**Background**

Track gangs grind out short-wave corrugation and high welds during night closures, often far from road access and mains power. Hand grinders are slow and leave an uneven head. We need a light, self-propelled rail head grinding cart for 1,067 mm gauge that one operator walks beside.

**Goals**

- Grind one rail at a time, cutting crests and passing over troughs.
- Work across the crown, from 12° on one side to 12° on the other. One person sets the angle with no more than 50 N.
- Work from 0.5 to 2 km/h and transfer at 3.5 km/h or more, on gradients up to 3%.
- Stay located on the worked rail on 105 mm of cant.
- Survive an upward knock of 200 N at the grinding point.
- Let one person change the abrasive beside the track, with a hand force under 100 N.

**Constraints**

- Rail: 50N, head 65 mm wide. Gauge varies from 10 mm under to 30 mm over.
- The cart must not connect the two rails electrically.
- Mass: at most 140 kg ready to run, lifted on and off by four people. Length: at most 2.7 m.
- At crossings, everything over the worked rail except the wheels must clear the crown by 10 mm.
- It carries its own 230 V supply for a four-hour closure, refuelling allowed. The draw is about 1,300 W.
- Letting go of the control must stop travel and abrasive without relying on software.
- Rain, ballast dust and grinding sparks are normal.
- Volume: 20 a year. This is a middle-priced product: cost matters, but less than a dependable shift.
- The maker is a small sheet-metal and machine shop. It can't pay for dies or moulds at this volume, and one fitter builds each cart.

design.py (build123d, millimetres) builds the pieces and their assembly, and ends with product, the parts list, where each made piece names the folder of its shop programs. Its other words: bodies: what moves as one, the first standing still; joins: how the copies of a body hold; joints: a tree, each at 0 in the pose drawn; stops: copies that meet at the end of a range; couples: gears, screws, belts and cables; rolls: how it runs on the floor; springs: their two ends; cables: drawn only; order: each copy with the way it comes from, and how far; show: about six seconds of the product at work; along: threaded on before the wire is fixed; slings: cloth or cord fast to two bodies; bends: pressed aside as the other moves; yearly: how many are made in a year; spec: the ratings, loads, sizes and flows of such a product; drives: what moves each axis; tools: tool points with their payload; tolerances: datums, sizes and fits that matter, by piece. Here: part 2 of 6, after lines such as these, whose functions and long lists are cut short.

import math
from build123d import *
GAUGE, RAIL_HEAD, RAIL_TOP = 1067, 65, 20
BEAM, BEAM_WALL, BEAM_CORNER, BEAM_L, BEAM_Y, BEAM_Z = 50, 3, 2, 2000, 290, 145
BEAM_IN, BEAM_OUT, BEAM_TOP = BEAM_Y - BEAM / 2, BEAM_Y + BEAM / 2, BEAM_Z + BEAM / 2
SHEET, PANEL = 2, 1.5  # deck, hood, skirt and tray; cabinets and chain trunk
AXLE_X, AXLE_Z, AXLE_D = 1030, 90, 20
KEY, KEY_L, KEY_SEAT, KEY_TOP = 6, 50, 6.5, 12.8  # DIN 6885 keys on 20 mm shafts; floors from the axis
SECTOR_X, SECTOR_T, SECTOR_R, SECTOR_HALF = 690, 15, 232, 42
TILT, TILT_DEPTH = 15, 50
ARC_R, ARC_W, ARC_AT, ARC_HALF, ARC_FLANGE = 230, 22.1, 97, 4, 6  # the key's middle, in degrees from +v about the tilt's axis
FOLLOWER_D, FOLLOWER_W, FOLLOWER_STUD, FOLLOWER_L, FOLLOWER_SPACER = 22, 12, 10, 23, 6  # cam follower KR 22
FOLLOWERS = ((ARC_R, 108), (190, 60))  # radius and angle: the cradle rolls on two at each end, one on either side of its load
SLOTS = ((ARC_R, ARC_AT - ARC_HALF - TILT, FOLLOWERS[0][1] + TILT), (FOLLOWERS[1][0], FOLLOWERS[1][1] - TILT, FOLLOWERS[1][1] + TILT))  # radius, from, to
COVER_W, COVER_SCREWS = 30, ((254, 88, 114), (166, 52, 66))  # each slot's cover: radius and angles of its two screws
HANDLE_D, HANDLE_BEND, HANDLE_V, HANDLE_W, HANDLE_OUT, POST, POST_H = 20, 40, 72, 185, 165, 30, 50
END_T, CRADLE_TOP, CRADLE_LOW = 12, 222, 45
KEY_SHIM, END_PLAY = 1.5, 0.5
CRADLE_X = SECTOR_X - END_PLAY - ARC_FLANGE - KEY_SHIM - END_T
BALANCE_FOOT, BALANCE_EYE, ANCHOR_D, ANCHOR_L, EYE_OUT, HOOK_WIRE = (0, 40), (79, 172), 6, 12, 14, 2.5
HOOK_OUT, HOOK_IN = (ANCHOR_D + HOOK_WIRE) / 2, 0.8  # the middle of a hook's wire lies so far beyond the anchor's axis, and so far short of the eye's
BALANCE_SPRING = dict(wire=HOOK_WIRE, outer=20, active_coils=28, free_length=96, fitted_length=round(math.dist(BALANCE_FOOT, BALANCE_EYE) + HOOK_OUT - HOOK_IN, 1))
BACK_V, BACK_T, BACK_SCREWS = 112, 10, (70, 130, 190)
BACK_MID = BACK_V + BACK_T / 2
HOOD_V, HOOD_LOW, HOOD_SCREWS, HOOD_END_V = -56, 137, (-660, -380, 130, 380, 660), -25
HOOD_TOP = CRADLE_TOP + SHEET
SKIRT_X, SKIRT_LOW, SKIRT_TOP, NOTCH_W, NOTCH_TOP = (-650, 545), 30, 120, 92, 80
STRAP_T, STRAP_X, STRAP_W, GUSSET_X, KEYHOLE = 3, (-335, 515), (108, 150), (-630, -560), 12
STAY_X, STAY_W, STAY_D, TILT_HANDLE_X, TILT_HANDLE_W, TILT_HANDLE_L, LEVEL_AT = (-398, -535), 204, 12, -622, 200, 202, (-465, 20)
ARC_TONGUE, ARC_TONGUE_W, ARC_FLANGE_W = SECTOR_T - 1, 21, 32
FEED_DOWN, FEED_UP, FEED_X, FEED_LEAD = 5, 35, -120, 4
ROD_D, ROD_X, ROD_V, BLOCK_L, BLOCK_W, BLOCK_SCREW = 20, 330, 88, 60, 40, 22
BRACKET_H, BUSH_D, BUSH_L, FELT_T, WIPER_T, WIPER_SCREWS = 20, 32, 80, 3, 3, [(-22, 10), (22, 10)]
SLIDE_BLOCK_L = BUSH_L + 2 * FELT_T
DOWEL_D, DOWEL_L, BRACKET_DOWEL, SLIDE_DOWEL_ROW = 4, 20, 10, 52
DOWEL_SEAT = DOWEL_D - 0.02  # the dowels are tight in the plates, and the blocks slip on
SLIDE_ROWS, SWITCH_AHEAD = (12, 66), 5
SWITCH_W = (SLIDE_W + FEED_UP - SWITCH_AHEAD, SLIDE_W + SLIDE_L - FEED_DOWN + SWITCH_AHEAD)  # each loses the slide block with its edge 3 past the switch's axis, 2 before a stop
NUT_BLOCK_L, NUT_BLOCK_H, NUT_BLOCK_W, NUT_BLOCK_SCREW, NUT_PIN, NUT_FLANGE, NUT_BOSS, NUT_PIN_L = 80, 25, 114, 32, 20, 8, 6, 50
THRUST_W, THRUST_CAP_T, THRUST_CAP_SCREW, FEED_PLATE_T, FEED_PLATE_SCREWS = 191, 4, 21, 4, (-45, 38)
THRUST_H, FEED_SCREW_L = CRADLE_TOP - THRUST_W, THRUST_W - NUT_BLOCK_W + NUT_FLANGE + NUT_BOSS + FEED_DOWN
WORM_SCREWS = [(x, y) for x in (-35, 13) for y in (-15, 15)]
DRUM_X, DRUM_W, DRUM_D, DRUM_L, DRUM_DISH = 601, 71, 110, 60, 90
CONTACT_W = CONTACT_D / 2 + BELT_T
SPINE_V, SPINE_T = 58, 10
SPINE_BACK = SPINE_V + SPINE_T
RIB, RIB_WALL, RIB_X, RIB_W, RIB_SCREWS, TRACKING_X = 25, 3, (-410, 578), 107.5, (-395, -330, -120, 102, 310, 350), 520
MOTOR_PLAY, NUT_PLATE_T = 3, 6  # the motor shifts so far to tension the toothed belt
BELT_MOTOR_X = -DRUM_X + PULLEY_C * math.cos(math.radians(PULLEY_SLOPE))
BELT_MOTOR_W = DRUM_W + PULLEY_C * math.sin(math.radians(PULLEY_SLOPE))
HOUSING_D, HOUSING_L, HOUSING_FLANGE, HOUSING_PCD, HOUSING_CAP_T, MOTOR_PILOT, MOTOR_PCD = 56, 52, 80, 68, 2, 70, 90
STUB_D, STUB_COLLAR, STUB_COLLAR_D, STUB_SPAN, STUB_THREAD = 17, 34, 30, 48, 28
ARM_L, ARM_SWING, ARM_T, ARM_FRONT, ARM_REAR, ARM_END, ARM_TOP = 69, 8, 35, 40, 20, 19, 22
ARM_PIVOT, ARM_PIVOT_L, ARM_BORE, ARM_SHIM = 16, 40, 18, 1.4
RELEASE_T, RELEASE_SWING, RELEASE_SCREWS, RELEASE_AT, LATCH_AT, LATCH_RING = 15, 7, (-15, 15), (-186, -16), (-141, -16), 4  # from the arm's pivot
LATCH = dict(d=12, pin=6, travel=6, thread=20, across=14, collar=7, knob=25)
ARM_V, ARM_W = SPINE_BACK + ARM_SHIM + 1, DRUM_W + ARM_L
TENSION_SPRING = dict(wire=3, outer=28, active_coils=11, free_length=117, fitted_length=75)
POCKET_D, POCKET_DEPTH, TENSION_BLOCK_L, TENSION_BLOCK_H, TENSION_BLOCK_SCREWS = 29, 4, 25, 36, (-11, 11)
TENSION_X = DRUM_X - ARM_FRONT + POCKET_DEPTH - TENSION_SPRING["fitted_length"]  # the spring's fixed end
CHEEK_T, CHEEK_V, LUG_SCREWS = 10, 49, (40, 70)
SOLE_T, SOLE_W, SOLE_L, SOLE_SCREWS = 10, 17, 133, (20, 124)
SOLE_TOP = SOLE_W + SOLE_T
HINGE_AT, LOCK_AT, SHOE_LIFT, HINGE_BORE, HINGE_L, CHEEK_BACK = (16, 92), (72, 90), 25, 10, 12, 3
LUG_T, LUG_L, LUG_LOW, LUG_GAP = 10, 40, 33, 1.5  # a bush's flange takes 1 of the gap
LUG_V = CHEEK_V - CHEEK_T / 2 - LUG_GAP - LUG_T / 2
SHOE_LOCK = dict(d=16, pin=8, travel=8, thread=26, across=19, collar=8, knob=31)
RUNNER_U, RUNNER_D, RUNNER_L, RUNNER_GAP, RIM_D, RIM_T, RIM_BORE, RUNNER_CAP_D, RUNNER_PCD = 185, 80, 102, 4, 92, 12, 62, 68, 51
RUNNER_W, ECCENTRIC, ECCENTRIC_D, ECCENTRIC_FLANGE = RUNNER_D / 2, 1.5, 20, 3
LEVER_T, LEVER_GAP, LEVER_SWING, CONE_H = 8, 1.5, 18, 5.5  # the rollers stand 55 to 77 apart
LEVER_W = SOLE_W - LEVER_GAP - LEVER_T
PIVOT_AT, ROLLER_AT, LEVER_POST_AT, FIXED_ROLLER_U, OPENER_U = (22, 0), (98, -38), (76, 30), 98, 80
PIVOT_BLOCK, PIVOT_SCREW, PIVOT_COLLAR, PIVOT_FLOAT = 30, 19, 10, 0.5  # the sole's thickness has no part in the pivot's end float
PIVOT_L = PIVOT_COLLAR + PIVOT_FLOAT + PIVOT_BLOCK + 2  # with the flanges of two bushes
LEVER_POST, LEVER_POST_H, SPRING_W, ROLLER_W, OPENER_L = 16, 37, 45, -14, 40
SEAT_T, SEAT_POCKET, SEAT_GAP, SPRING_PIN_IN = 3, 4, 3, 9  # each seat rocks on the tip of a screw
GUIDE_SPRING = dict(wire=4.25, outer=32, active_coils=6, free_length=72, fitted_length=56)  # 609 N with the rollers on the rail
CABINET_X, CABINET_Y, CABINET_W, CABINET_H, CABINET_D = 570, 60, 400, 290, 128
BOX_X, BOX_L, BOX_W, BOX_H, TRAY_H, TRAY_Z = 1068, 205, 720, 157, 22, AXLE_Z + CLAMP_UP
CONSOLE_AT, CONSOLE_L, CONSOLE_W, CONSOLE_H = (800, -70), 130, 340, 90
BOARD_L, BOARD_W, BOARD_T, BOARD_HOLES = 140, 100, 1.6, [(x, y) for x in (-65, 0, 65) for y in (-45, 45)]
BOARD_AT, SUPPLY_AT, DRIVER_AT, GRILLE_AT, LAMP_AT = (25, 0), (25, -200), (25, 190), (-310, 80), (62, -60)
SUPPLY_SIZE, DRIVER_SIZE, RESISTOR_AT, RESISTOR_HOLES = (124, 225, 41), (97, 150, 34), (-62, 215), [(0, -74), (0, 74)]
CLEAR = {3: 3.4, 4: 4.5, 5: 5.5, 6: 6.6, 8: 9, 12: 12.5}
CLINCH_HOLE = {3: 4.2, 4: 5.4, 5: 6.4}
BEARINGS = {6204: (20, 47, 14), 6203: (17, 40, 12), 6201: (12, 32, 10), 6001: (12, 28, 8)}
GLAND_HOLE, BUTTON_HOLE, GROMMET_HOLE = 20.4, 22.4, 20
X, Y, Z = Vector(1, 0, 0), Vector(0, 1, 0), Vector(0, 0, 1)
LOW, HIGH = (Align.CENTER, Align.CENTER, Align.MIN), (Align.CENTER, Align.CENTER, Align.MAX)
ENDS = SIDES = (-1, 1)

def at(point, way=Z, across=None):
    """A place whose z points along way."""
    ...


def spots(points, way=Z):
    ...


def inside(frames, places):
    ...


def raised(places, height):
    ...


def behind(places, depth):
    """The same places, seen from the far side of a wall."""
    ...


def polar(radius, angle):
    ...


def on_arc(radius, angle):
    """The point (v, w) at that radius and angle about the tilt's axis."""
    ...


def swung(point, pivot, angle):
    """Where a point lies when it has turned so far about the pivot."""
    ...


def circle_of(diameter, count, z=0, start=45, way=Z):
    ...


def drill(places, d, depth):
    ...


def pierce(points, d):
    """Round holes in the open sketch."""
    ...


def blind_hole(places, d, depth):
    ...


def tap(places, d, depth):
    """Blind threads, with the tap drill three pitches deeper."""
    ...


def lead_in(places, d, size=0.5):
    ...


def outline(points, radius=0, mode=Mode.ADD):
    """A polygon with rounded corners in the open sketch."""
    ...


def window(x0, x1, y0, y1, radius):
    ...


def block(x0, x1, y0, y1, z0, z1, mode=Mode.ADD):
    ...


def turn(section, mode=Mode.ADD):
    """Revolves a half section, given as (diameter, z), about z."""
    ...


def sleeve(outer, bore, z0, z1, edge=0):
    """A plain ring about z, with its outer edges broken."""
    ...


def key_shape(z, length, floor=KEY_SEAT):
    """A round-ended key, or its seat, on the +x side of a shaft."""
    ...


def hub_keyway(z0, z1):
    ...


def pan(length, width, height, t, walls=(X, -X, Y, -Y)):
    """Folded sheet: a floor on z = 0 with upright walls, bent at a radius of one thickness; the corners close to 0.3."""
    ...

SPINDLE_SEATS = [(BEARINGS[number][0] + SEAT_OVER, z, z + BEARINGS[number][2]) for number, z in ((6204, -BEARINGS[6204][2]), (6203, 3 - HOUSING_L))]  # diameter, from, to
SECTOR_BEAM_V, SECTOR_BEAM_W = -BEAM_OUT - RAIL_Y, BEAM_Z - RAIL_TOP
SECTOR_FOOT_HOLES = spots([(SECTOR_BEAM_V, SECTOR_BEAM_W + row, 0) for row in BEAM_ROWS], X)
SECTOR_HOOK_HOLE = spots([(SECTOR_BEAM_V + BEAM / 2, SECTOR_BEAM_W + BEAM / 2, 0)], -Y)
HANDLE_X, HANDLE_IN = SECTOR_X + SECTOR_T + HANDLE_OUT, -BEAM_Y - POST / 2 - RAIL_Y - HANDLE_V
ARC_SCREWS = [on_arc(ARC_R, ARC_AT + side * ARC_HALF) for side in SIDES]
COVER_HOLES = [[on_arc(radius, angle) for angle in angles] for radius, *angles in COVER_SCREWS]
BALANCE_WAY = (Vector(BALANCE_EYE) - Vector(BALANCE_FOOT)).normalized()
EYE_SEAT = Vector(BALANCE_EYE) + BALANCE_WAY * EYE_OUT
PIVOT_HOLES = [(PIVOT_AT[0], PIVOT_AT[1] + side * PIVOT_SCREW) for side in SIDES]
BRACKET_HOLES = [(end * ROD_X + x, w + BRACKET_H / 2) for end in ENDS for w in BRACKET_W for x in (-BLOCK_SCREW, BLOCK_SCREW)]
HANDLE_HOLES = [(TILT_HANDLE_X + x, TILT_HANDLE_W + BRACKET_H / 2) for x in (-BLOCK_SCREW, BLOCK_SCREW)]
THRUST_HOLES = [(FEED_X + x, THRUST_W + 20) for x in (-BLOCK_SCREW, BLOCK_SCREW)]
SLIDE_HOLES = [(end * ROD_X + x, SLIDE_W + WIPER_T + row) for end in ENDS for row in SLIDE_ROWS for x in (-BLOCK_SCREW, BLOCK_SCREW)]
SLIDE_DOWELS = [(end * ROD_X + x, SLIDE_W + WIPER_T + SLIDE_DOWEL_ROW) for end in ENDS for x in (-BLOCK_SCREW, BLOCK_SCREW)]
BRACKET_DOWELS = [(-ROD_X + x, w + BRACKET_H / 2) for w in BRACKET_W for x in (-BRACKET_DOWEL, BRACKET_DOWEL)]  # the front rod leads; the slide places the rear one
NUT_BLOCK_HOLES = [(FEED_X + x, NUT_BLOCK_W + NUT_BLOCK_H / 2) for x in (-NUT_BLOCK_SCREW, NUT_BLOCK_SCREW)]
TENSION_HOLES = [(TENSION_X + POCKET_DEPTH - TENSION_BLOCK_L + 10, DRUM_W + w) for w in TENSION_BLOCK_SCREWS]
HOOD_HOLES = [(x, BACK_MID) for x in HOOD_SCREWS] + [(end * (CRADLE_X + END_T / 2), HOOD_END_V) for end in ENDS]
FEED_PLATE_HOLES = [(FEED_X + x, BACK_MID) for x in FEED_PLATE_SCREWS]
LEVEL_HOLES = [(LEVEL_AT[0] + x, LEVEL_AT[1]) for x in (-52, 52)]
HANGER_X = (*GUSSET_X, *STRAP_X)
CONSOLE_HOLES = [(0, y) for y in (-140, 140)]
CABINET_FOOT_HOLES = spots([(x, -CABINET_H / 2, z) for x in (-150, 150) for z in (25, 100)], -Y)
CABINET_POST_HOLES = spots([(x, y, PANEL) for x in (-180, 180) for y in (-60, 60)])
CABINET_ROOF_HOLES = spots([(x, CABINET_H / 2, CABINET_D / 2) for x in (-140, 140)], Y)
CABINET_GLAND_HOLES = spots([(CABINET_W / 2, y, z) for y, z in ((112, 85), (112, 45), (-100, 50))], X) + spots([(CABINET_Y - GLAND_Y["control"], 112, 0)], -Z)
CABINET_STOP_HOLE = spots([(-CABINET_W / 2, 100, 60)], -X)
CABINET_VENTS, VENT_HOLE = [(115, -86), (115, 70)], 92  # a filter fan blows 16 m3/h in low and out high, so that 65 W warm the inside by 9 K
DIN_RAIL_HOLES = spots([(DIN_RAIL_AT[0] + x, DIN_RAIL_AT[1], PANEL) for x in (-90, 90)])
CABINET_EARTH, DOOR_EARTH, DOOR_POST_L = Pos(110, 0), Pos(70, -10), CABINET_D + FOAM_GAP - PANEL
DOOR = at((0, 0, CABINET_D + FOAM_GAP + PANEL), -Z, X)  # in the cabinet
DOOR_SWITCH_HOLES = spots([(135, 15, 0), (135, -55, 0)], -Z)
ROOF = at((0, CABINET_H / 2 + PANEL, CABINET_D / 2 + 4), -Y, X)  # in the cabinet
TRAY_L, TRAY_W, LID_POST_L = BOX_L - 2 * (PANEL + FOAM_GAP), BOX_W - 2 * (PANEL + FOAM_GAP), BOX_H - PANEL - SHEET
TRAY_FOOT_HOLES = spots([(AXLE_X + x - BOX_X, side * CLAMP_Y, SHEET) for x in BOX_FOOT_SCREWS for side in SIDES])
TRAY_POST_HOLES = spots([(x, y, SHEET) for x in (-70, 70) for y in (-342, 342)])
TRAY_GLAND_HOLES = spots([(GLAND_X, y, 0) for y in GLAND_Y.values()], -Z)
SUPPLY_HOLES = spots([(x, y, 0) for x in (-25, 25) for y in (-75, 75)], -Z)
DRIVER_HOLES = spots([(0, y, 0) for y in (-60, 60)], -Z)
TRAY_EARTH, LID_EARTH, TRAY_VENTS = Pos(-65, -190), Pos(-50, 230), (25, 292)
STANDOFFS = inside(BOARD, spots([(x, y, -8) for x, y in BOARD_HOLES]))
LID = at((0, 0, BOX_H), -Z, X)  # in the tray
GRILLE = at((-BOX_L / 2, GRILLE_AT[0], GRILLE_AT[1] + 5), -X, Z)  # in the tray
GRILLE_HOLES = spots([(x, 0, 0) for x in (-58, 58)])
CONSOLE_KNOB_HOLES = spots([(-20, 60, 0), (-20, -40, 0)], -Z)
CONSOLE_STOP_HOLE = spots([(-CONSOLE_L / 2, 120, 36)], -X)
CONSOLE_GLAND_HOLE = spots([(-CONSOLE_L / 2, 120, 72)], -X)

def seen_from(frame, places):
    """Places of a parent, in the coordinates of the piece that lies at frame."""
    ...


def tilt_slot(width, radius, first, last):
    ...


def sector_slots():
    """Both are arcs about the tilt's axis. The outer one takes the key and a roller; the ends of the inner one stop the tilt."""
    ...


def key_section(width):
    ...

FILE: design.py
def make_sector():
    v, w = SECTOR_BEAM_V, SECTOR_BEAM_W
    inner, outer, toe = polar(SECTOR_R, 90 - SECTOR_HALF), polar(SECTOR_R, 90 + SECTOR_HALF), (-CHEEK_V - CHEEK_T / 2, SOLE_TOP)
    with BuildPart() as sector:
        with BuildSketch() as sketch:
            with BuildLine():
                Polyline(toe, (60, SOLE_TOP), (v, w - BEAM / 2), (v, w + BEAM / 2), (v + BEAM, w + BEAM / 2), (v + BEAM, inner[1]), inner)
                ThreePointArc(inner, (0, SECTOR_R), outer)
                ThreePointArc(outer, (-122, 90), toe)
            make_face()
            fillet([sketch.vertices().sort_by_distance((*corner, 0))[0] for corner in (outer, (v + BEAM, inner[1]))], 10)
            add(sector_slots(), mode=Mode.SUBTRACT)
            outline([(170, 88), (222, 108), (222, 150), (124, 150)], 10, Mode.SUBTRACT)
            pierce([(side * LUG_V, row) for side in SIDES for row in LUG_SCREWS], 5)
            pierce(COVER_HOLES[0] + COVER_HOLES[1], 4)
            pierce([BALANCE_FOOT], ANCHOR_D)
            pierce([(HANDLE_V, HANDLE_W)], CLEAR[6])
        extrude(amount=SECTOR_T / 2, both=True)
        tap(SECTOR_FOOT_HOLES, 6, 15)
        tap(SECTOR_HOOK_HOLE, 6, 14.5)
    return sector.part


def slot_cover(k, stud=False):
    """It keeps fingers and grit out of a sector's slot."""
    radius, first, last = COVER_SCREWS[k]
    with BuildPart() as cover:
        with BuildSketch():
            add(tilt_slot(COVER_W, *SLOTS[k]))
            add(tilt_slot(22, radius + math.copysign(4, SLOTS[k][0] - radius), first, last))
            pierce(COVER_HOLES[k], CLEAR[4])
            if stud:
                add(tilt_slot(CLEAR[8], ARC_R, ARC_AT - TILT - 1, ARC_AT + TILT + 1), mode=Mode.SUBTRACT)
        extrude(amount=SHEET / 2, both=True)
    return cover.part


def make_outer_slot_cover():
    return slot_cover(0, stud=True)


def make_inner_slot_cover():
    return slot_cover(1)


def make_arc_key():
    """The clamp lever's nut. Its tongue lies clear in the sector's slot, and stands short so that the lever clamps. The origin is on the tilt's axis."""
    with BuildPart() as key:
        with BuildSketch():
            add(key_section(ARC_FLANGE_W))
        extrude(amount=ARC_FLANGE)
        with BuildSketch(Plane.XY.offset(ARC_FLANGE)):
            add(key_section(ARC_TONGUE_W))
        extrude(amount=ARC_TONGUE)
        drill(spots([(*polar(ARC_R, ARC_AT + side * ARC_HALF), 0) for side in SIDES], -Z), 6, ARC_FLANGE + SECTOR_T)
        drill(spots([(*polar(ARC_R, ARC_AT), 0)], -Z), 8, ARC_FLANGE + SECTOR_T)
    return key.part


def make_key_shim():
    """It slides down over the key's two screws. The fitter picks it from a set of 0.5 to 3; the middle one is drawn"""
    y, x = polar(ARC_R, ARC_HALF)
    with BuildPart() as shim:
        with BuildSketch():
            with Locations((0, y)):
                RectangleRounded(2 * x + 24, ARC_FLANGE_W, 3)
            with Locations(*[(side * x, y - 10) for side in SIDES]):
                SlotCenterToCenter(20, CLEAR[6], rotation=90, mode=Mode.SUBTRACT)
        extrude(amount=KEY_SHIM / 2, both=True)
    return shim.part


def make_handle():
    with BuildPart() as handle:
        with BuildLine():
            FilletPolyline((0, 0), (HANDLE_OUT, 0), (HANDLE_OUT, HANDLE_IN), radius=HANDLE_BEND)
        with BuildSketch(Plane.YZ):
            Circle(HANDLE_D / 2)
        sweep()
        tap([at((0, 0, 0), -X), at((HANDLE_OUT, HANDLE_IN, 0), Y)], 6, 17)
    return handle.part


def make_handle_post():
    with BuildPart() as post:
        Box(POST, POST, POST_H, align=LOW)
        tap([at((0, 0, 0), -Z)], 6, 15)
        drill([at((0, POST / 2, HANDLE_W + RAIL_TOP - BEAM_TOP), Y)], CLEAR[6], POST)
    return post.part


def lifted(point):
    """Where a point (u, w) of a shoe lies when it is locked up."""
    return swung(point, HINGE_AT, SHOE_LIFT)


def shoe_lug(nose, locks=()):
    """The sole swings clear under it."""
    with BuildPart() as lug:
        with BuildSketch():
            outline([(0, LUG_LOW), (LUG_L, LUG_LOW), *nose, (0, HINGE_AT[1] + 12)], 2)
            pierce([HINGE_AT], 6)
            for lock in locks:
                pierce([lock], SHOE_LOCK["pin"] + 0.1)
        extrude(amount=LUG_T / 2, both=True)
        drill(spots([(LUG_L, row, 0) for row in LUG_SCREWS], X), CLEAR[5], LUG_L)
    return lug.part


def make_inner_lug():
    (u, low), (_, high) = LOCK_AT, lifted(LOCK_AT)
    return shoe_lug([(LUG_L, low - 12), (u + 4, low - 12), (u + 12, low - 4), (u + 10, high + 11), (u - 14, high + 11)], [LOCK_AT, lifted(LOCK_AT)])


def make_outer_lug():
    return shoe_lug([(LUG_L, HINGE_AT[1]), (LUG_L - 12, HINGE_AT[1] + 12)])


def cheek_holes(screw_u):
    drill([at((screw_u, SPRING_W, CHEEK_T / 2))], 8, CHEEK_T)
    drill([at((*HINGE_AT, CHEEK_T / 2))], HINGE_BORE, CHEEK_T)  # H7 for the bush
    tap(spots([(u, SOLE_TOP, 0) for u in SOLE_SCREWS], -Y), 5, 12)


def make_outer_cheek():
    """Its heel meets the sector when the shoe is up."""
    u, w = swung((0, HINGE_AT[1] + 24), HINGE_AT, -SHOE_LIFT)
    heel = [(u, w), (CHEEK_BACK, w - (u - CHEEK_BACK) / math.tan(math.radians(SHOE_LIFT)))]
    with BuildPart() as cheek:
        with BuildSketch():
            outline([*heel, (CHEEK_BACK, SOLE_TOP), (SOLE_L, SOLE_TOP), (SOLE_L, 78)], 3)
        extrude(amount=CHEEK_T / 2, both=True)
        cheek_holes(LEVER_POST_AT[0])
    return cheek.part


def make_inner_cheek():
    with BuildPart() as cheek:
        with BuildSketch():
            outline([(CHEEK_BACK + 10, 114), (CHEEK_BACK, HINGE_AT[1]), (CHEEK_BACK, SOLE_TOP), (SOLE_L + 6, SOLE_TOP), (SOLE_L + 16, SOLE_W),
                     (RUNNER_U + 25, SOLE_W), (RUNNER_U + 25, 98), (40, 125)], 3)
            outline([(98, 66), (190, 66), (190, 88), (98, 102)], 8, Mode.SUBTRACT)  # the shoe is lifted by this hand hole
            pierce([(RUNNER_U - ECCENTRIC, RUNNER_W)], ECCENTRIC_D)
            pierce([LOCK_AT], SHOE_LOCK["d"])  # M16 x 1.5 for the index plunger
        extrude(amount=CHEEK_T / 2, both=True)
        cheek_holes(OPENER_U)
        tap([at((FIXED_ROLLER_U, SOLE_TOP, 0), -Y)], 6, 16)
    return cheek.part


def make_eccentric_blank():
    """z = 0 is the cheek's face."""
    spigot, flange = ECCENTRIC_D - 0.3, 36
    with BuildPart() as blank:
        turn([(0, 1 - CHEEK_T), (spigot - 1, 1 - CHEEK_T), (spigot, 1.5 - CHEEK_T), (spigot, 0), (flange, 0), (flange, ECCENTRIC_FLANGE - 0.5), (flange - 1, ECCENTRIC_FLANGE), (0, ECCENTRIC_FLANGE)])
    return blank.part


def make_eccentric_bush():
    """A pin spanner turns it, and the stub's nut clamps it."""
    with BuildPart() as bush:
        add(make_eccentric_blank())
        drill([at((ECCENTRIC, 0, ECCENTRIC_FLANGE))], 12.1, ECCENTRIC_FLANGE + CHEEK_T)
        drill(spots([(0, side * 14, ECCENTRIC_FLANGE) for side in SIDES]), 3.5, ECCENTRIC_FLANGE)
    return bush.part


def make_sole():
    half, (u, v), post = CHEEK_V + CHEEK_T / 2 + 2, LEVER_POST_AT, LEVER_POST / 2
    stop = swung((u + post, v - post), PIVOT_AT, -LEVER_SWING)[1]
    with BuildPart() as sole:
        with BuildSketch():
            outline([(0, -half), (SOLE_L, -half), (SOLE_L, half), (0, half)], 3)
            outline([(u - post - 3, stop), (u + 21, stop), (u + 21, v - 8), (u + post + 4, v + post + 3), (u - post - 3, v + post + 3)], 3, Mode.SUBTRACT)  # the lever's post swings here, as far as its side
            pierce([PIVOT_AT], 25)
            pierce(PIVOT_HOLES, 6)
            pierce([(x, side * CHEEK_V) for x in SOLE_SCREWS for side in SIDES], CLEAR[5])
            pierce([(FIXED_ROLLER_U, CHEEK_V)], CLEAR[6])
        extrude(amount=SOLE_T / 2, both=True)
    return sole.part


def make_pivot_block():
    """Its two bushes take the twist between the spring above the lever and the roller below it."""
    with BuildPart() as pivot:
        Box(PIVOT_BLOCK, 2 * PIVOT_SCREW + 18, PIVOT_BLOCK, align=LOW)
        drill([at((0, 0, PIVOT_BLOCK))], ARM_BORE, PIVOT_BLOCK)  # H7 for the bushes
        lead_in([at((0, 0, PIVOT_BLOCK))], ARM_BORE)
        drill(spots([(0, side * PIVOT_SCREW, PIVOT_BLOCK) for side in SIDES]), CLEAR[6], PIVOT_BLOCK)
    return pivot.part


def make_lever_pivot():
    """Its collar is screwed to the lever, and a washer on its top hangs on the upper bush."""
    d = ARM_PIVOT - 0.04
    with BuildPart() as pin:
        turn([(0, 0), (21, 0), (22, 0.5), (22, PIVOT_COLLAR), (d, PIVOT_COLLAR), (d, PIVOT_L - 0.5), (d - 1, PIVOT_L), (0, PIVOT_L)])
        tap([at((0, 0, 0), -Z), at((0, 0, PIVOT_L))], 8, 14)
    return pin.part


def make_guide_lever():
    (pu, pv), (ru, rv), (su, sv) = PIVOT_AT, ROLLER_AT, LEVER_POST_AT
    with BuildPart() as lever:
        with BuildSketch():
            outline([(pu - 13, pv - 13), (pu + 20, pv - 17), (ru - 4, rv - 13), (ru + 15, rv - 4), (su + 11, sv + 13), (su - 12, sv + 13), (pu + 20, pv + 17), (pu - 13, pv + 13)], 6)
            pierce([ROLLER_AT], 6)
            pierce([PIVOT_AT, LEVER_POST_AT], 8.4)
        extrude(amount=LEVER_T / 2, both=True)
    return lever.part


def make_lever_post():
    with BuildPart() as post:
        Box(LEVER_POST, LEVER_POST, LEVER_POST_H, align=LOW)
        tap([at((0, 0, 0), -Z)], 8, 14)
        tap([at((0, -LEVER_POST / 2, SPRING_W - LEVER_W - LEVER_T), -Y)], 5, SPRING_PIN_IN + 1.5)  # the spring's seat rocks on this screw
    return post.part


def make_spring_seat():
    outer, spigot = GUIDE_SPRING["outer"], GUIDE_SPRING["outer"] - 2 * GUIDE_SPRING["wire"] - 1
    with BuildPart() as seat:
        turn([(8.5, 0), (outer, 0), (outer, SEAT_T), (spigot, SEAT_T), (spigot, SEAT_T + 5), (spigot - 2, SEAT_T + 6), (0, SEAT_T + 6), (0, SEAT_POCKET), (8.5, SEAT_POCKET)])
    return seat.part


def make_roller_bush():
    bore, _, width = BEARINGS[6201]
    top = LEVER_W - ROLLER_W
    with BuildPart() as bush:
        turn([(CLEAR[6], 0), (bore - 0.6, 0), (bore, 0.3), (bore, width), (17, width), (17, top), (CLEAR[6], top)])
    return bush.part


def make_roller_cone():
    """Under a guide roller: it slides off the rail's corner when the cart is set down."""
    with BuildPart() as cone:
        turn([(CLEAR[6], 0), (17, 0), (17, 0.5), (31, 0.5), (31, 0.8), (22, CONE_H), (13.6, CONE_H), (CLEAR[6], CONE_H - 3.5)])  # ISO 10642 M6
    return cone.part


def coil(spring):
    with BuildPart() as part:
        sleeve(spring["outer"], spring["outer"] - 2 * spring["wire"], 0, spring["fitted_length"])
    return part.part


def make_guide_spring():
    return coil(GUIDE_SPRING)


def twin_bore(first, z0, z1):
    """Seats for two 6203 from both ends, the first bearing starting at first, as a section from z1 back to z0."""
    _, outside, width = BEARINGS[6203]
    seat = outside - 0.02  # N7: the outer rings turn, so they are pressed in
    near, far = first + width, first + STUB_SPAN - width - 0.2  # the spacer places the second bearing, clear of its shoulder
    return [(seat + 1, z1), (seat, z1 - 0.5), (seat, far), (seat - 5, far), (seat - 5, near), (seat, near), (seat, z0 + 0.5), (seat + 1, z0)]


def make_runner():
    step = RUNNER_L - RIM_T + 0.2  # the rim is a wear ring: it slips on, and the cap shuts it in
    with BuildPart() as runner:
        turn([(RUNNER_D - 2, 0), (RUNNER_D, 1), (RUNNER_D, step), (RIM_BORE - 0.2, step), (RIM_BORE - 0.2, RUNNER_L - 0.5), (RIM_BORE - 1.2, RUNNER_L), *twin_bore(STUB_COLLAR - RUNNER_GAP, 0, RUNNER_L)])
        tap(circle_of(RUNNER_PCD, 3, RUNNER_L), 4, 9)
    return runner.part


def make_runner_rim():
    with BuildPart() as rim:
        turn([(RIM_BORE + 1, 0.2), (RIM_D - 4, 0.2), (RIM_D, 2.2), (RIM_D, RIM_T - 2), (RIM_D - 4, RIM_T), (RIM_BORE, RIM_T), (RIM_BORE, 0.7)])
    return rim.part


def make_runner_cap():
    with BuildPart() as cap:
        with BuildSketch():
            Circle(RUNNER_CAP_D / 2)
            pierce([p.position for p in circle_of(RUNNER_PCD, 3)], CLEAR[4])
        extrude(amount=SHEET)
    return cap.part


def make_stub_axle():
    """For idler, contact wheel and runners. z = 0 is the face of the plate that carries it; M12 behind."""
    tip = STUB_COLLAR + STUB_SPAN - 0.5
    with BuildPart() as stub:
        turn([(0, -STUB_THREAD), (9.6, -STUB_THREAD), (12, 1.2 - STUB_THREAD), (12, 0), (STUB_COLLAR_D - 1, 0), (STUB_COLLAR_D, 0.5), (STUB_COLLAR_D, STUB_COLLAR - 6), (23, STUB_COLLAR - 2.5),
              (23, STUB_COLLAR), (STUB_D, STUB_COLLAR), (STUB_D, tip - 0.5), (STUB_D - 1, tip), (0, tip)])
        tap([at((0, 0, tip))], 8, 18)
        drill([at((STUB_COLLAR_D / 2, 0, 20), X)], 8.5, STUB_COLLAR_D)  # a tommy bar holds it while the nut is turned
    return stub.part


def make_stub_spacer():
    with BuildPart() as spacer:
        sleeve(22, STUB_D + 0.3, 0, STUB_SPAN - 2 * BEARINGS[6203][2], 0.3)
    return spacer.part


# ======== Cradle

def make_end_plate():
    """The balance spring swings in its arch, which drops over the spring's anchor."""
    back, aside = BACK_V + BACK_T + 2, Z.cross(BALANCE_WAY) * 16
    arch = [(-70, 140), (30, 140), EYE_SEAT + aside, EYE_SEAT - aside, (42, 34)]
    with BuildPart() as plate:
        with BuildSketch():
            outline([*arch, (60, 34), (back, CRADLE_LOW), (back, CRADLE_TOP), (HOOD_V, CRADLE_TOP), (-90, 195), (-90, 160)], 4)
            pierce([on_arc(*follower) for follower in FOLLOWERS], FOLLOWER_STUD)  # H7
            pierce(ARC_SCREWS, CLEAR[6])
            pierce([(BACK_MID, w) for w in BACK_SCREWS], CLEAR[5])
        extrude(amount=END_T / 2, both=True)
        tap([at((HOOD_END_V, CRADLE_TOP, 0), Y)], 5, 10)
        tap([at(EYE_SEAT, -BALANCE_WAY, Z)], 6, 21)  # the eye is screwed in or out to trim the balance
    return plate.part


def make_balance_spring():
    """The anchor passes through its lower hook; the upper one hangs in the eye."""
    with BuildPart() as spring:
        add(coil(BALANCE_SPRING))
        drill([at((0, BALANCE_SPRING["outer"], HOOK_OUT), Y)], 9, 2 * BALANCE_SPRING["outer"])
    return spring.part


def make_back_plate():
    with BuildPart() as plate:
        with BuildSketch():
            outline([(-CRADLE_X, CRADLE_LOW), (CRADLE_X, CRADLE_LOW), (CRADLE_X, CRADLE_TOP), (-CRADLE_X, CRADLE_TOP)])
            window(BELT_MOTOR_X - 46, BELT_MOTOR_X + 46, BELT_MOTOR_W - 44 - FEED_DOWN, BELT_MOTOR_W + 44 + FEED_UP, 8)  # the belt motor rises in here
            for x0, x1 in ((-640, -540), (-280, -170), (-70, 90), (120, 280), (380, 495), (525, 640)):
                window(x0, x1, 70, 192, 20)
            pierce(BRACKET_HOLES + THRUST_HOLES + HANDLE_HOLES + [(x, STAY_W) for x in STAY_X], CLEAR[6])
            pierce(BRACKET_DOWELS, DOWEL_SEAT)
            pierce([(-ROD_X, w) for w in SWITCH_W], 12)  # M12 x 1 for the feed's limit switches
        extrude(amount=BACK_T / 2, both=True)
        tap([at((end * CRADLE_X, w, 0), X * end) for end in ENDS for w in BACK_SCREWS], 5, 15)
        tap(spots([(x, CRADLE_TOP, 0) for x in (*HOOD_SCREWS, *(x for x, _ in FEED_PLATE_HOLES))], Y), 5, 12)
    return plate.part


def back_block(height, screw_z):
    """A length of 60 x 40 bar on the back plate, with its origin on the axis of the rod or screw."""
    back = BACK_V - ROD_V
    block(-BLOCK_L / 2, BLOCK_L / 2, back - BLOCK_W, back, 0, height)
    tap(spots([(x, back, screw_z) for x in (-BLOCK_SCREW, BLOCK_SCREW)], Y), 6, 12)


def make_rod_bracket():
    with BuildPart() as bracket:
        back_block(BRACKET_H, BRACKET_H / 2)
        blind_hole(spots([(x, BACK_V - ROD_V, BRACKET_H / 2) for x in (-BRACKET_DOWEL, BRACKET_DOWEL)], Y), DOWEL_D, DOWEL_L / 2 + 2)  # H7
        drill([at((0, 0, BRACKET_H))], ROD_D, BRACKET_H)
        lead_in([at((0, 0, BRACKET_H))], ROD_D)
        drill([at((BLOCK_L / 2, 0, BRACKET_H / 2), X)], 6, BLOCK_L / 2)
    return bracket.part


def make_thrust_block():
    _, seat, width = BEARINGS[6001]
    with BuildPart() as thrust:
        back_block(THRUST_H, THRUST_HOLES[0][1] - THRUST_W)
        drill([at((0, 0, 0), -Z)], seat - 2, THRUST_H)  # a socket for the nut passes
        drill([at((0, 0, 0), -Z)], seat, width)  # 6001, H7
        lead_in([at((0, 0, 0), -Z)], seat)
        tap(spots([(side * THRUST_CAP_SCREW, 0, 0) for side in SIDES], -Z), 4, 10)
    return thrust.part


def make_thrust_cap():
    with BuildPart() as cap:
        with BuildSketch():
            RectangleRounded(56, 36, 8)
            pierce([(0, 0)], 23)
            pierce([(side * THRUST_CAP_SCREW, 0) for side in SIDES], CLEAR[4])
        extrude(amount=THRUST_CAP_T)
    return cap.part


def make_feed_plate():
    with BuildPart() as plate:
        with BuildSketch():
            outline([(-55, -26), (48, -26), (48, BACK_MID - ROD_V + 8), (-55, BACK_MID - ROD_V + 8)], 5)
            pierce([(0, 0)], 15)
            pierce([(x, BACK_MID - ROD_V) for x in FEED_PLATE_SCREWS], CLEAR[5])
            pierce(WORM_SCREWS, CLEAR[4])
        extrude(amount=FEED_PLATE_T)
        lead_in(spots([(x, y, 0) for x, y in WORM_SCREWS], -Z), CLEAR[4], 2.35)  # ISO 10642 M4
    return plate.part


def make_hood():
    """In the head's coordinates."""
    bend, back, half = 2 * SHEET, BACK_V + BACK_T + 4, CRADLE_X - 1
    with BuildPart() as hood:
        with BuildSketch(Plane.YZ):
            with Locations((HOOD_V + bend, HOOD_TOP - bend)):
                Circle(bend)
                Circle(SHEET, mode=Mode.SUBTRACT)
                Rectangle(bend, bend, align=(Align.MAX, Align.MIN), mode=Mode.INTERSECT)
            outline([(HOOD_V + bend, CRADLE_TOP), (back, CRADLE_TOP), (back, HOOD_TOP), (HOOD_V + bend, HOOD_TOP)])
            outline([(HOOD_V, HOOD_LOW), (HOOD_V + SHEET, HOOD_LOW), (HOOD_V + SHEET, HOOD_TOP - bend), (HOOD_V, HOOD_TOP - bend)])
        extrude(amount=half, both=True)
        block(-CRADLE_X - END_T - 1, CRADLE_X + END_T + 1, HOOD_V + 14, back, CRADLE_TOP, HOOD_TOP)  # lugs over the end plates
        top = lambda points: spots([(x, v, HOOD_TOP) for x, v in points])
        drill(top(HOOD_HOLES + FEED_PLATE_HOLES), CLEAR[5], SHEET)
        drill(top([(TILT_HANDLE_X, ROD_V)]), ROD_D + 2, SHEET)
        drill(top([(FEED_X, ROD_V)]), 20, SHEET)
        drill(top(LEVEL_HOLES), CLINCH_HOLE[4], SHEET)
        drill(spots([(x, HOOD_V, STRAP_W[1]) for x in HANGER_X], -Y), CLINCH_HOLE[5], SHEET)
        drill(spots([(x, HOOD_V, STAY_W) for x in STAY_X], -Y), CLEAR[6], SHEET)
    return hood.part


def make_skirt():
    (front, rear), half = SKIRT_X, NOTCH_W / 2
    with BuildPart() as skirt:
        with BuildSketch():  # the notch shows where the belt meets the rail
            outline([(front, SKIRT_LOW), (-half, SKIRT_LOW), (-half, NOTCH_TOP), (half, NOTCH_TOP), (half, SKIRT_LOW), (rear, SKIRT_LOW), (rear, SKIRT_TOP), (front, SKIRT_TOP)], 4)
            pierce([(x, STRAP_W[0]) for x in HANGER_X], CLINCH_HOLE[5])
        extrude(amount=SHEET)
    return skirt.part


def keyholes(xs):
    """The skirt hangs on the hood's screws: eased a turn, they let it lift off."""
    with BuildSketch() as holes:
        with Locations(*[(x, STRAP_W[1] - KEYHOLE / 2) for x in xs]):
            SlotCenterToCenter(KEYHOLE, CLEAR[5], rotation=90)
        with Locations(*[(x, STRAP_W[1] - KEYHOLE) for x in xs]):
            Circle(10.5 / 2)
    return holes.sketch


def make_strap():
    with BuildPart() as strap:
        with BuildSketch():
            with Locations((0, sum(STRAP_W) / 2)):
                SlotCenterToCenter(STRAP_W[1] - STRAP_W[0], 20, rotation=90)
            pierce([(0, STRAP_W[0])], CLEAR[5])
            add(keyholes([0]), mode=Mode.SUBTRACT)
        extrude(amount=STRAP_T)
    return strap.part


def make_gusset():
    first, last = GUSSET_X
    with BuildPart() as gusset:
        with BuildSketch():
            outline([(first - 22, 95), (last + 16, 95), (last + 26, 155), (first - 22, 205)], 6)
            pierce([(x, STRAP_W[0]) for x in GUSSET_X], CLEAR[5])
            add(keyholes(GUSSET_X), mode=Mode.SUBTRACT)
        extrude(amount=STRAP_T)
    return gusset.part


def pillar(length, d, depth):
    with BuildPart() as bar:
        Cylinder(STAY_D / 2, length, align=LOW)
        tap([at((0, 0, 0), -Z), at((0, 0, length))], d, depth)
    return bar.part


def make_hood_stay():
    return pillar(BACK_V - HOOD_V - SHEET, 6, 14)


def make_tilt_handle():
    with BuildPart() as handle:
        Cylinder(ROD_D / 2, TILT_HANDLE_L, align=LOW)
    return handle.part


# ======== Slide and belt unit

def make_spine():
    """It has no windows but the idler's, so that it keeps the sparks from the feed behind it."""
    front, motor = (-DRUM_X, DRUM_W), (BELT_MOTOR_X, BELT_MOTOR_W)
    reach = polar(ARM_L, ARM_SWING)[1] + STUB_COLLAR_D / 2
    ring = lambda centre, d: [(centre[0] + p.position.X, centre[1] + p.position.Y) for p in circle_of(d, 4)]
    with BuildPart() as spine:
        with BuildSketch():
            outline([(-643, 29), (-550, 29), (-525, 48), (-50, 48), (-28, 30), (28, 30), (50, 48), (550, 48), (565, 42), (640, 42), (640, 156), (582, 156), (535, 122), (505, 122),
                     (478, 156), (440, 156), (420, 122), (400, 122), (372, 152), (-400, 152), (-420, 160), (-525, 160), (-643, 112)], 8)
            window(DRUM_X - reach, DRUM_X + reach, DRUM_W - 17, DRUM_W + 18, 8)  # its ends stop the idler's arm
            pierce([front], HOUSING_D)
            pierce([motor], MOTOR_PILOT + MOTOR_PLAY)
            pierce(ring(front, HOUSING_PCD), CLEAR[5])
            pierce(ring(motor, MOTOR_PCD), 6 + MOTOR_PLAY)
            pierce([(x, RIB_W) for x in RIB_SCREWS], 5)
            pierce([(TRACKING_X, RIB_W)], 6)
            pierce([Vector(DRUM_X, ARM_W) + Vector(swung(LATCH_AT, (0, 0), -RELEASE_SWING))], CLEAR[6])  # the release lever's latch drops in here
            pierce(SLIDE_HOLES + NUT_BLOCK_HOLES + TENSION_HOLES, CLEAR[6])
            pierce(SLIDE_DOWELS, DOWEL_SEAT)
            pierce([(0, CONTACT_W)], CLEAR[12])
            pierce([(DRUM_X, ARM_W)], 12)
        extrude(amount=SPINE_T / 2, both=True)
        lead_in([at((*front, -SPINE_T / 2), -Z)], HOUSING_D)
    return spine.part


def make_spine_rib():
    """It keeps the belt's pull from bowing the spine. Its rear end is free: the tracking screw bears on it and steers the idler."""
    screws = spots([(x, RIB / 2, 0) for x in RIB_SCREWS], Y)
    with BuildPart() as rib:
        with BuildSketch(Plane.YZ.offset(RIB_X[0])):
            Rectangle(RIB, RIB)
            Rectangle(RIB - 2 * RIB_WALL, RIB - 2 * RIB_WALL, mode=Mode.SUBTRACT)
        extrude(amount=RIB_X[1] - RIB_X[0])
        drill(screws, CLEAR[5], RIB_WALL)
        drill(behind(screws, RIB), 11, RIB_WALL)
    return rib.part


def make_nut_plate():
    """The belt motor's screws draw it against the spine. A key reaches the pulley's set screw through the gap."""
    with BuildPart() as plate:
        with BuildSketch():
            RectangleRounded(80, 80, 6)
            pierce([(0, 0)], 44)
            window(-8, 8, 0, 50, 1)
            pierce([p.position for p in circle_of(MOTOR_PCD, 4)], 6)
        extrude(amount=NUT_PLATE_T)
    return plate.part


def make_slide_block():
    """A felt ring and a wiper plate at each end shut the bush in."""
    with BuildPart() as slide:
        Box(BLOCK_L, BLOCK_W, SLIDE_BLOCK_L, align=LOW)
        drill([at((0, 0, SLIDE_BLOCK_L))], BUSH_D, SLIDE_BLOCK_L)  # linear ball bush, H7
        lead_in([at((0, 0, SLIDE_BLOCK_L))], BUSH_D)
        tap(spots([(x, -BLOCK_W / 2, row) for x in (-BLOCK_SCREW, BLOCK_SCREW) for row in SLIDE_ROWS], -Y), 6, 12)
        blind_hole(spots([(x, -BLOCK_W / 2, SLIDE_DOWEL_ROW) for x in (-BLOCK_SCREW, BLOCK_SCREW)], -Y), DOWEL_D, DOWEL_L / 2 + 2)  # H7
        tap([at((x, y, z), way) for z, way in ((0, -Z), (SLIDE_BLOCK_L, Z)) for x, y in WIPER_SCREWS], 4, 9)
    return slide.part


def make_wiper_plate():
    with BuildPart() as plate:
        with BuildSketch():
            RectangleRounded(BLOCK_L, BLOCK_W - 1, 2)
            pierce([(0, 0)], ROD_D + 1)
            pierce(WIPER_SCREWS, CLEAR[4])
        extrude(amount=WIPER_T)
        lead_in(spots([(x, y, WIPER_T) for x, y in WIPER_SCREWS]), CLEAR[4], 2.35)  # ISO 10642 M4
    return plate.part

def make_nut_block():
    with BuildPart() as carrier:
        Box(NUT_BLOCK_L, BLOCK_W, NUT_BLOCK_H, align=LOW)
        drill([at((0, 0, 0), -Z)], 24.5, NUT_BLOCK_H)
        tap(spots([(side * NUT_PIN, 0, 0) for side in SIDES], -Z), 5, 11)
        tap(spots([(side * NUT_BLOCK_SCREW, -BLOCK_W / 2, NUT_BLOCK_H / 2) for side in SIDES], -Y), 6, 12)
    return carrier.part


def make_idler_arm():
    """Its origin is on the pivot, in the face next to the spine."""
    with BuildPart() as arm:
        block(-ARM_FRONT, ARM_REAR, -ARM_L - ARM_END, ARM_TOP, -ARM_T, 0)
        drill([at((0, 0, 0))], ARM_BORE, ARM_T)  # H7 for the bushes
        tap([at((0, -ARM_L, 0))], 12, 19)  # the idler's stub
        drill(spots([(ARM_REAR, y, -RELEASE_T / 2) for y in RELEASE_SCREWS], X), CLEAR[6], ARM_FRONT + ARM_REAR)
        drill([at((-ARM_FRONT, -ARM_L, -ARM_T / 2), -X)], POCKET_D, POCKET_DEPTH)
    return arm.part


def make_release_lever():
    """In the idler arm's coordinates. It arches over the tracking screw."""
    x, y = RELEASE_AT
    with BuildPart() as lever:
        with BuildSketch():
            outline([(-ARM_FRONT, -ARM_TOP), (-ARM_FRONT, ARM_TOP), (-66, ARM_TOP), (-125, y + 13), (x - 14, y + 13), (x - 14, y - 13), (-125, y - 13),
                     (-96, -13), (-72, -13), (-63, -ARM_TOP)], 3)
            pierce([RELEASE_AT], 10)
            pierce([LATCH_AT], LATCH["d"])  # M12 x 1.5 for the index plunger
        extrude(amount=-RELEASE_T)
        tap(spots([(-ARM_FRONT, row, -RELEASE_T / 2) for row in RELEASE_SCREWS], X), 6, 17)
    return lever.part


def make_idler_sleeve():
    with BuildPart() as spacer:
        sleeve(STUB_COLLAR_D, CLEAR[12], 0, ARM_V - SPINE_V, 0.5)
    return spacer.part


def make_tension_spring():
    return coil(TENSION_SPRING)


def make_tension_block():
    """Its origin is on the spine's back, level with the floor of the spring's pocket."""
    with BuildPart() as seat:
        block(POCKET_DEPTH - TENSION_BLOCK_L, POCKET_DEPTH, 0, BLOCK_W, -TENSION_BLOCK_H / 2, TENSION_BLOCK_H / 2)
        drill([at((POCKET_DEPTH, ARM_V + ARM_T / 2 - SPINE_BACK, 0), X)], POCKET_D, POCKET_DEPTH)
        tap(spots([(x - TENSION_X, 0, w - DRUM_W) for x, w in TENSION_HOLES], -Y), 6, 12)
    return seat.part


def make_spindle_housing():
    """z = 0 is flush with the spine's front. The 6204 is located; the 6203 floats."""
    (_, front, width), (_, rear, _) = BEARINGS[6204], BEARINGS[6203]
    spigot = HOUSING_D - 0.04
    with BuildPart() as housing:
        turn([(front + 1, 0), (spigot - 1, 0), (spigot, 0.5), (spigot, SPINE_T), (HOUSING_FLANGE, SPINE_T), (HOUSING_FLANGE, SPINE_T + 10), (HOUSING_D, SPINE_T + 10), (HOUSING_D, HOUSING_L - 1),
              (HOUSING_D - 2, HOUSING_L), (rear - 6, HOUSING_L), (rear - 6, HOUSING_L - 2), (rear, HOUSING_L - 2), (rear, width), (front, width), (front, 0.5)])
        drill(circle_of(HOUSING_PCD, 4, SPINE_T + 10), 5, 10)
    return housing.part


def make_housing_cap():
    with BuildPart() as cap:
        with BuildSketch():
            Circle(HOUSING_FLANGE / 2)
            pierce([(0, 0)], 30)  # a gap seal round the pulley's hub
            pierce([p.position for p in circle_of(HOUSING_PCD, 4)], CLEAR[5])
        extrude(amount=HOUSING_CAP_T)
    return cap.part


def make_spindle(stock=0):
    """z = 0 is flush with the spine's front, and +z points to the drum. Before grinding, the seats have stock on them, which runs out in a ramp."""
    (front, shoulder, _), (tail, rear, tail_shoulder) = [(d + 2 * stock, z0, z1) for d, z0, z1 in SPINDLE_SEATS]
    tip = SPINE_V - 1
    with BuildPart() as spindle:
        turn([(0, rear), (BEARINGS[6203][0] - 1, rear), (tail, rear + 0.5), (tail, tail_shoulder), (24, tail_shoulder), (24, shoulder - 5), (26, shoulder - 4), (26, shoulder),
              (front, shoulder), (front, -5 * stock), (AXLE_D, 0), (AXLE_D, tip - 0.5), (AXLE_D - 1, tip), (0, tip)])
        extrude(key_shape(SPINE_V / 2, KEY_L), amount=KEY, mode=Mode.SUBTRACT)
        tap([at((0, 0, tip))], 8, 18)
    return spindle.part


def crowned_rim():
    """A drum's outside, from z = -30 to +30. The crown keeps the belt in the middle."""
    half = DRUM_L / 2
    return [(DRUM_D - 4, -half), (DRUM_D - 2, 1 - half), (DRUM_D, -half / 2), (DRUM_D, half / 2), (DRUM_D - 2, half - 1), (DRUM_D - 4, half)]


def make_drive_drum():
    half = DRUM_L / 2
    with BuildPart() as drum:
        turn([(AXLE_D, 0.5 - half), (AXLE_D + 1, -half), *crowned_rim(), (DRUM_DISH, half), (DRUM_DISH, 1), (DRUM_DISH - 2, 0), (AXLE_D, 0)])
        hub_keyway(-half, 0)
    return drum.part


def make_idler_drum():
    half, hub = DRUM_L / 2, STUB_SPAN / 2
    with BuildPart() as drum:
        turn([(DRUM_DISH - 2, -hub), (DRUM_DISH, -hub - 1), (DRUM_DISH, -half), *crowned_rim(), (DRUM_DISH, half), (DRUM_DISH, hub + 1), (DRUM_DISH - 2, hub), *twin_bore(-hub, -hub, hub)])
    return drum.part


# ======== Cabinets

def vents(points, thickness):
    with BuildSketch() as slots:
        with Locations(*points), GridLocations(12, 0, 8, 1):
            SlotOverall(36, 5, rotation=90)
    extrude(slots.sketch, amount=thickness, mode=Mode.SUBTRACT)


def make_cabinet():
    with BuildPart() as cabinet:
        pan(CABINET_W, CABINET_H, CABINET_D, PANEL)
        drill(CABINET_FOOT_HOLES + CABINET_ROOF_HOLES + DIN_RAIL_HOLES, CLINCH_HOLE[4], PANEL)
        drill(CABINET_POST_HOLES, CLEAR[5], PANEL)
        drill(CABINET_GLAND_HOLES, GLAND_HOLE, PANEL)
        drill(CABINET_STOP_HOLE, BUTTON_HOLE, PANEL)
        with BuildSketch():
            with Locations(*CABINET_VENTS):
                RectangleRounded(VENT_HOLE, VENT_HOLE, 1)
        extrude(amount=PANEL, mode=Mode.SUBTRACT)
    return cabinet.part


def make_door():
    with BuildPart() as door:
        pan(CABINET_W + 2 * PANEL + 3, CABINET_H - 1, 24, PANEL, (X, -X))
        drill(seen_from(DOOR, raised(CABINET_POST_HOLES, DOOR_POST_L + PANEL)), CLEAR[5], PANEL)
        drill(DOOR_SWITCH_HOLES, BUTTON_HOLE, PANEL)
    return door.part


def make_door_post():
    return pillar(DOOR_POST_L, 5, 12)


def make_roof():
    with BuildPart() as roof:
        pan(CABINET_W + 20, CABINET_D + 26, 16, PANEL)
        drill(seen_from(ROOF, raised(CABINET_ROOF_HOLES, PANEL)), CLEAR[4], PANEL)
    return roof.part


def make_tray():
    with BuildPart() as tray:
        pan(TRAY_L, TRAY_W, TRAY_H, SHEET)
        drill(TRAY_FOOT_HOLES + TRAY_POST_HOLES, CLEAR[5], SHEET)
        drill(TRAY_GLAND_HOLES, GLAND_HOLE, SHEET)
        drill(inside(Pos(*SUPPLY_AT), SUPPLY_HOLES) + inside(Pos(*DRIVER_AT), DRIVER_HOLES), CLEAR[4], SHEET)
        drill(inside(Pos(*RESISTOR_AT), spots([(x, y, SHEET) for x, y in RESISTOR_HOLES])), CLINCH_HOLE[4], SHEET)
        drill(raised(STANDOFFS, SHEET), CLINCH_HOLE[3], SHEET)
        vents([TRAY_VENTS], SHEET)  # air comes in from below
    return tray.part


def make_box_lid():
    grille = seen_from(LID, [GRILLE])[0]
    with BuildPart() as lid:
        pan(BOX_L, BOX_W, BOX_H - 5, PANEL)
        drill(seen_from(LID, raised(TRAY_POST_HOLES, LID_POST_L + PANEL)), CLEAR[5], PANEL)
        drill(inside(grille, GRILLE_HOLES), CLINCH_HOLE[4], PANEL)
        drill(seen_from(LID, [at((*LAMP_AT, BOX_H))]), GLAND_HOLE, PANEL)
        with BuildSketch(Plane(grille)):
            RectangleRounded(98, 30, 4)
        extrude(amount=-PANEL, mode=Mode.SUBTRACT)
    return lid.part


def make_lid_post():
    return pillar(LID_POST_L, 5, 12)


def make_grille():
    with BuildPart() as grille:
        with BuildSketch():
            RectangleRounded(132, 44, 3)
            with GridLocations(8, 0, 12, 1):
                SlotOverall(28, 3, rotation=90, mode=Mode.SUBTRACT)
            pierce([p.position for p in GRILLE_HOLES], CLEAR[4])
        extrude(amount=SHEET)
    return grille.part


def make_console():
    with BuildPart() as console:
        pan(CONSOLE_L, CONSOLE_W, CONSOLE_H, PANEL)
        drill(spots([(x, y, 0) for x, y in CONSOLE_HOLES], -Z), CLEAR[5], PANEL)
        drill(CONSOLE_KNOB_HOLES + CONSOLE_STOP_HOLE, BUTTON_HOLE, PANEL)
        drill(CONSOLE_GLAND_HOLE, GLAND_HOLE, PANEL)
    return console.part


def make_console_post():
    return pillar(CONSOLE_H - PANEL, 5, 12)


def make_control_board():
    with BuildPart() as board:
        with BuildSketch():
            Rectangle(BOARD_L, BOARD_W)
            pierce(BOARD_HOLES, 3.2)
        extrude(amount=BOARD_T)
    return board.part


# ======== Standard parts

SOCKET = {3: 2.5, 4: 3, 5: 4, 6: 5, 8: 6}
SPANNER = {6: 10, 8: 13, 12: 18}


def hexagon(across, z0, z1, mode=Mode.ADD):
    with BuildSketch(Plane.XY.offset(z0)) as section:
        RegularPolygon(across / 2, 6, major_radius=False)
    extrude(section.sketch, amount=z1 - z0, mode=mode)


def shank(d, length):
    return [(0, -length), (d - 1.2, -length), (d, 0.6 - length)]


def make_screw(standard, d, length):
    with BuildPart() as screw:
        if standard == "ISO4762":
            head = 1.5 * d + 1
            turn([*shank(d, length), (d, 0), (head, 0), (head, 0.9 * d), (head - 0.2 * d, d), (0, d)])
            hexagon(SOCKET[d], d / 2, d, Mode.SUBTRACT)
        elif standard == "ISO7380":
            head, high = (1.9 if d < 6 else 1.75) * d, 0.55 * d
            turn([*shank(d, length), (d, 0), (head, 0), (head, 0.15 * high), (0.8 * head, 0.65 * high), (0.45 * head, high), (0, high)])
            hexagon(0.62 * d, 0.4 * high, high, Mode.SUBTRACT)
        elif standard == "ISO10642":
            turn([*shank(d, length), (d, -0.62 * d), (2.24 * d, 0), (0, 0)])
            hexagon(0.62 * d, -0.45 * d, 0, Mode.SUBTRACT)
        elif standard == "ISO4017":
            turn([*shank(d, length), (d, 0), (0, 0)])
            hexagon(SPANNER[d], 0, 0.66 * d)
        else:  # set screw
            turn([*shank(d, length), (d, 0), (0, 0)])
            hexagon(d / 2, -0.45 * d, 0, Mode.SUBTRACT)
    return screw.part


def make_nut(d, across, height, collar=0):
    with BuildPart() as nut:
        hexagon(across, 0, height)
        if collar:
            Cylinder(0.45 * across, height + collar, align=LOW)
        Cylinder(d / 2, height + collar, align=LOW, mode=Mode.SUBTRACT)
    return nut.part


def make_ring(outer, bore, height):
    with BuildPart() as ring:
        sleeve(outer, bore, 0, height)
    return ring.part


def make_clinch_nut(d):
    body = {4: 7.9, 5: 8.7}[d]
    with BuildPart() as nut:
        turn([(d, -0.9), (CLINCH_HOLE[d], -0.9), (CLINCH_HOLE[d], 0), (body, 0), (body, 2), (d, 2)])
    return nut.part


def make_shoulder_screw(d, length, thread, thread_length):
    with BuildPart() as screw:
        turn([*shank(thread, length + thread_length), (thread, -length), (d - 0.04, -length), (d - 0.04, 0), (1.5 * d + 1, 0), (1.5 * d + 1, d / 2 + 1.5), (0, d / 2 + 1.5)])
        hexagon(d / 2, 2, d, Mode.SUBTRACT)
    return screw.part


def make_knob(d, height, stud=0, stud_length=0):
    with BuildPart() as knob:
        turn([*(shank(stud, stud_length) + [(stud, 0)] if stud else [(0, 0)]), (d / 2, 0), (d / 2, height / 2), (d, height / 2), (d, height - 1), (d - 2, height), (0, height)])
    return knob.part


def race(number):
    bore, outside, width = BEARINGS[number]
    return bore, bore + 0.32 * (outside - bore), outside, width


def make_inner_ring(number):
    bore, shoulder, _, width = race(number)
    with BuildPart() as ring:
        turn([(bore + 0.6, 0), (shoulder, 0), (shoulder, width), (bore + 0.6, width), (bore, width - 0.3), (bore, 0.3)])
    return ring.part


def make_outer_ring(number):
    bore, shoulder, outside, width = race(number)
    lip, rim = shoulder + 0.1, outside - (shoulder - bore) / 2
    with BuildPart() as ring:
        turn([(lip, 0.3), (rim, 0.3), (rim, 0), (outside - 0.6, 0), (outside, 0.3), (outside, width - 0.3), (outside - 0.6, width), (rim, width), (rim, width - 0.3), (lip, width - 0.3)])
    return ring.part


def make_key():
    with BuildPart() as key:
        with BuildSketch():
            SlotOverall(KEY_L, KEY)
        extrude(amount=KEY)
    return key.part


def make_v_ring():
    with BuildPart() as ring:
        turn([(27.2, 3), (29, 2.5), (36, -0.6), (37, -0.2), (32, 3), (36, 3.5), (36, 7.5), (27.2, 7.5)])  # stretched on, with its lip bent against the cap
    return ring.part
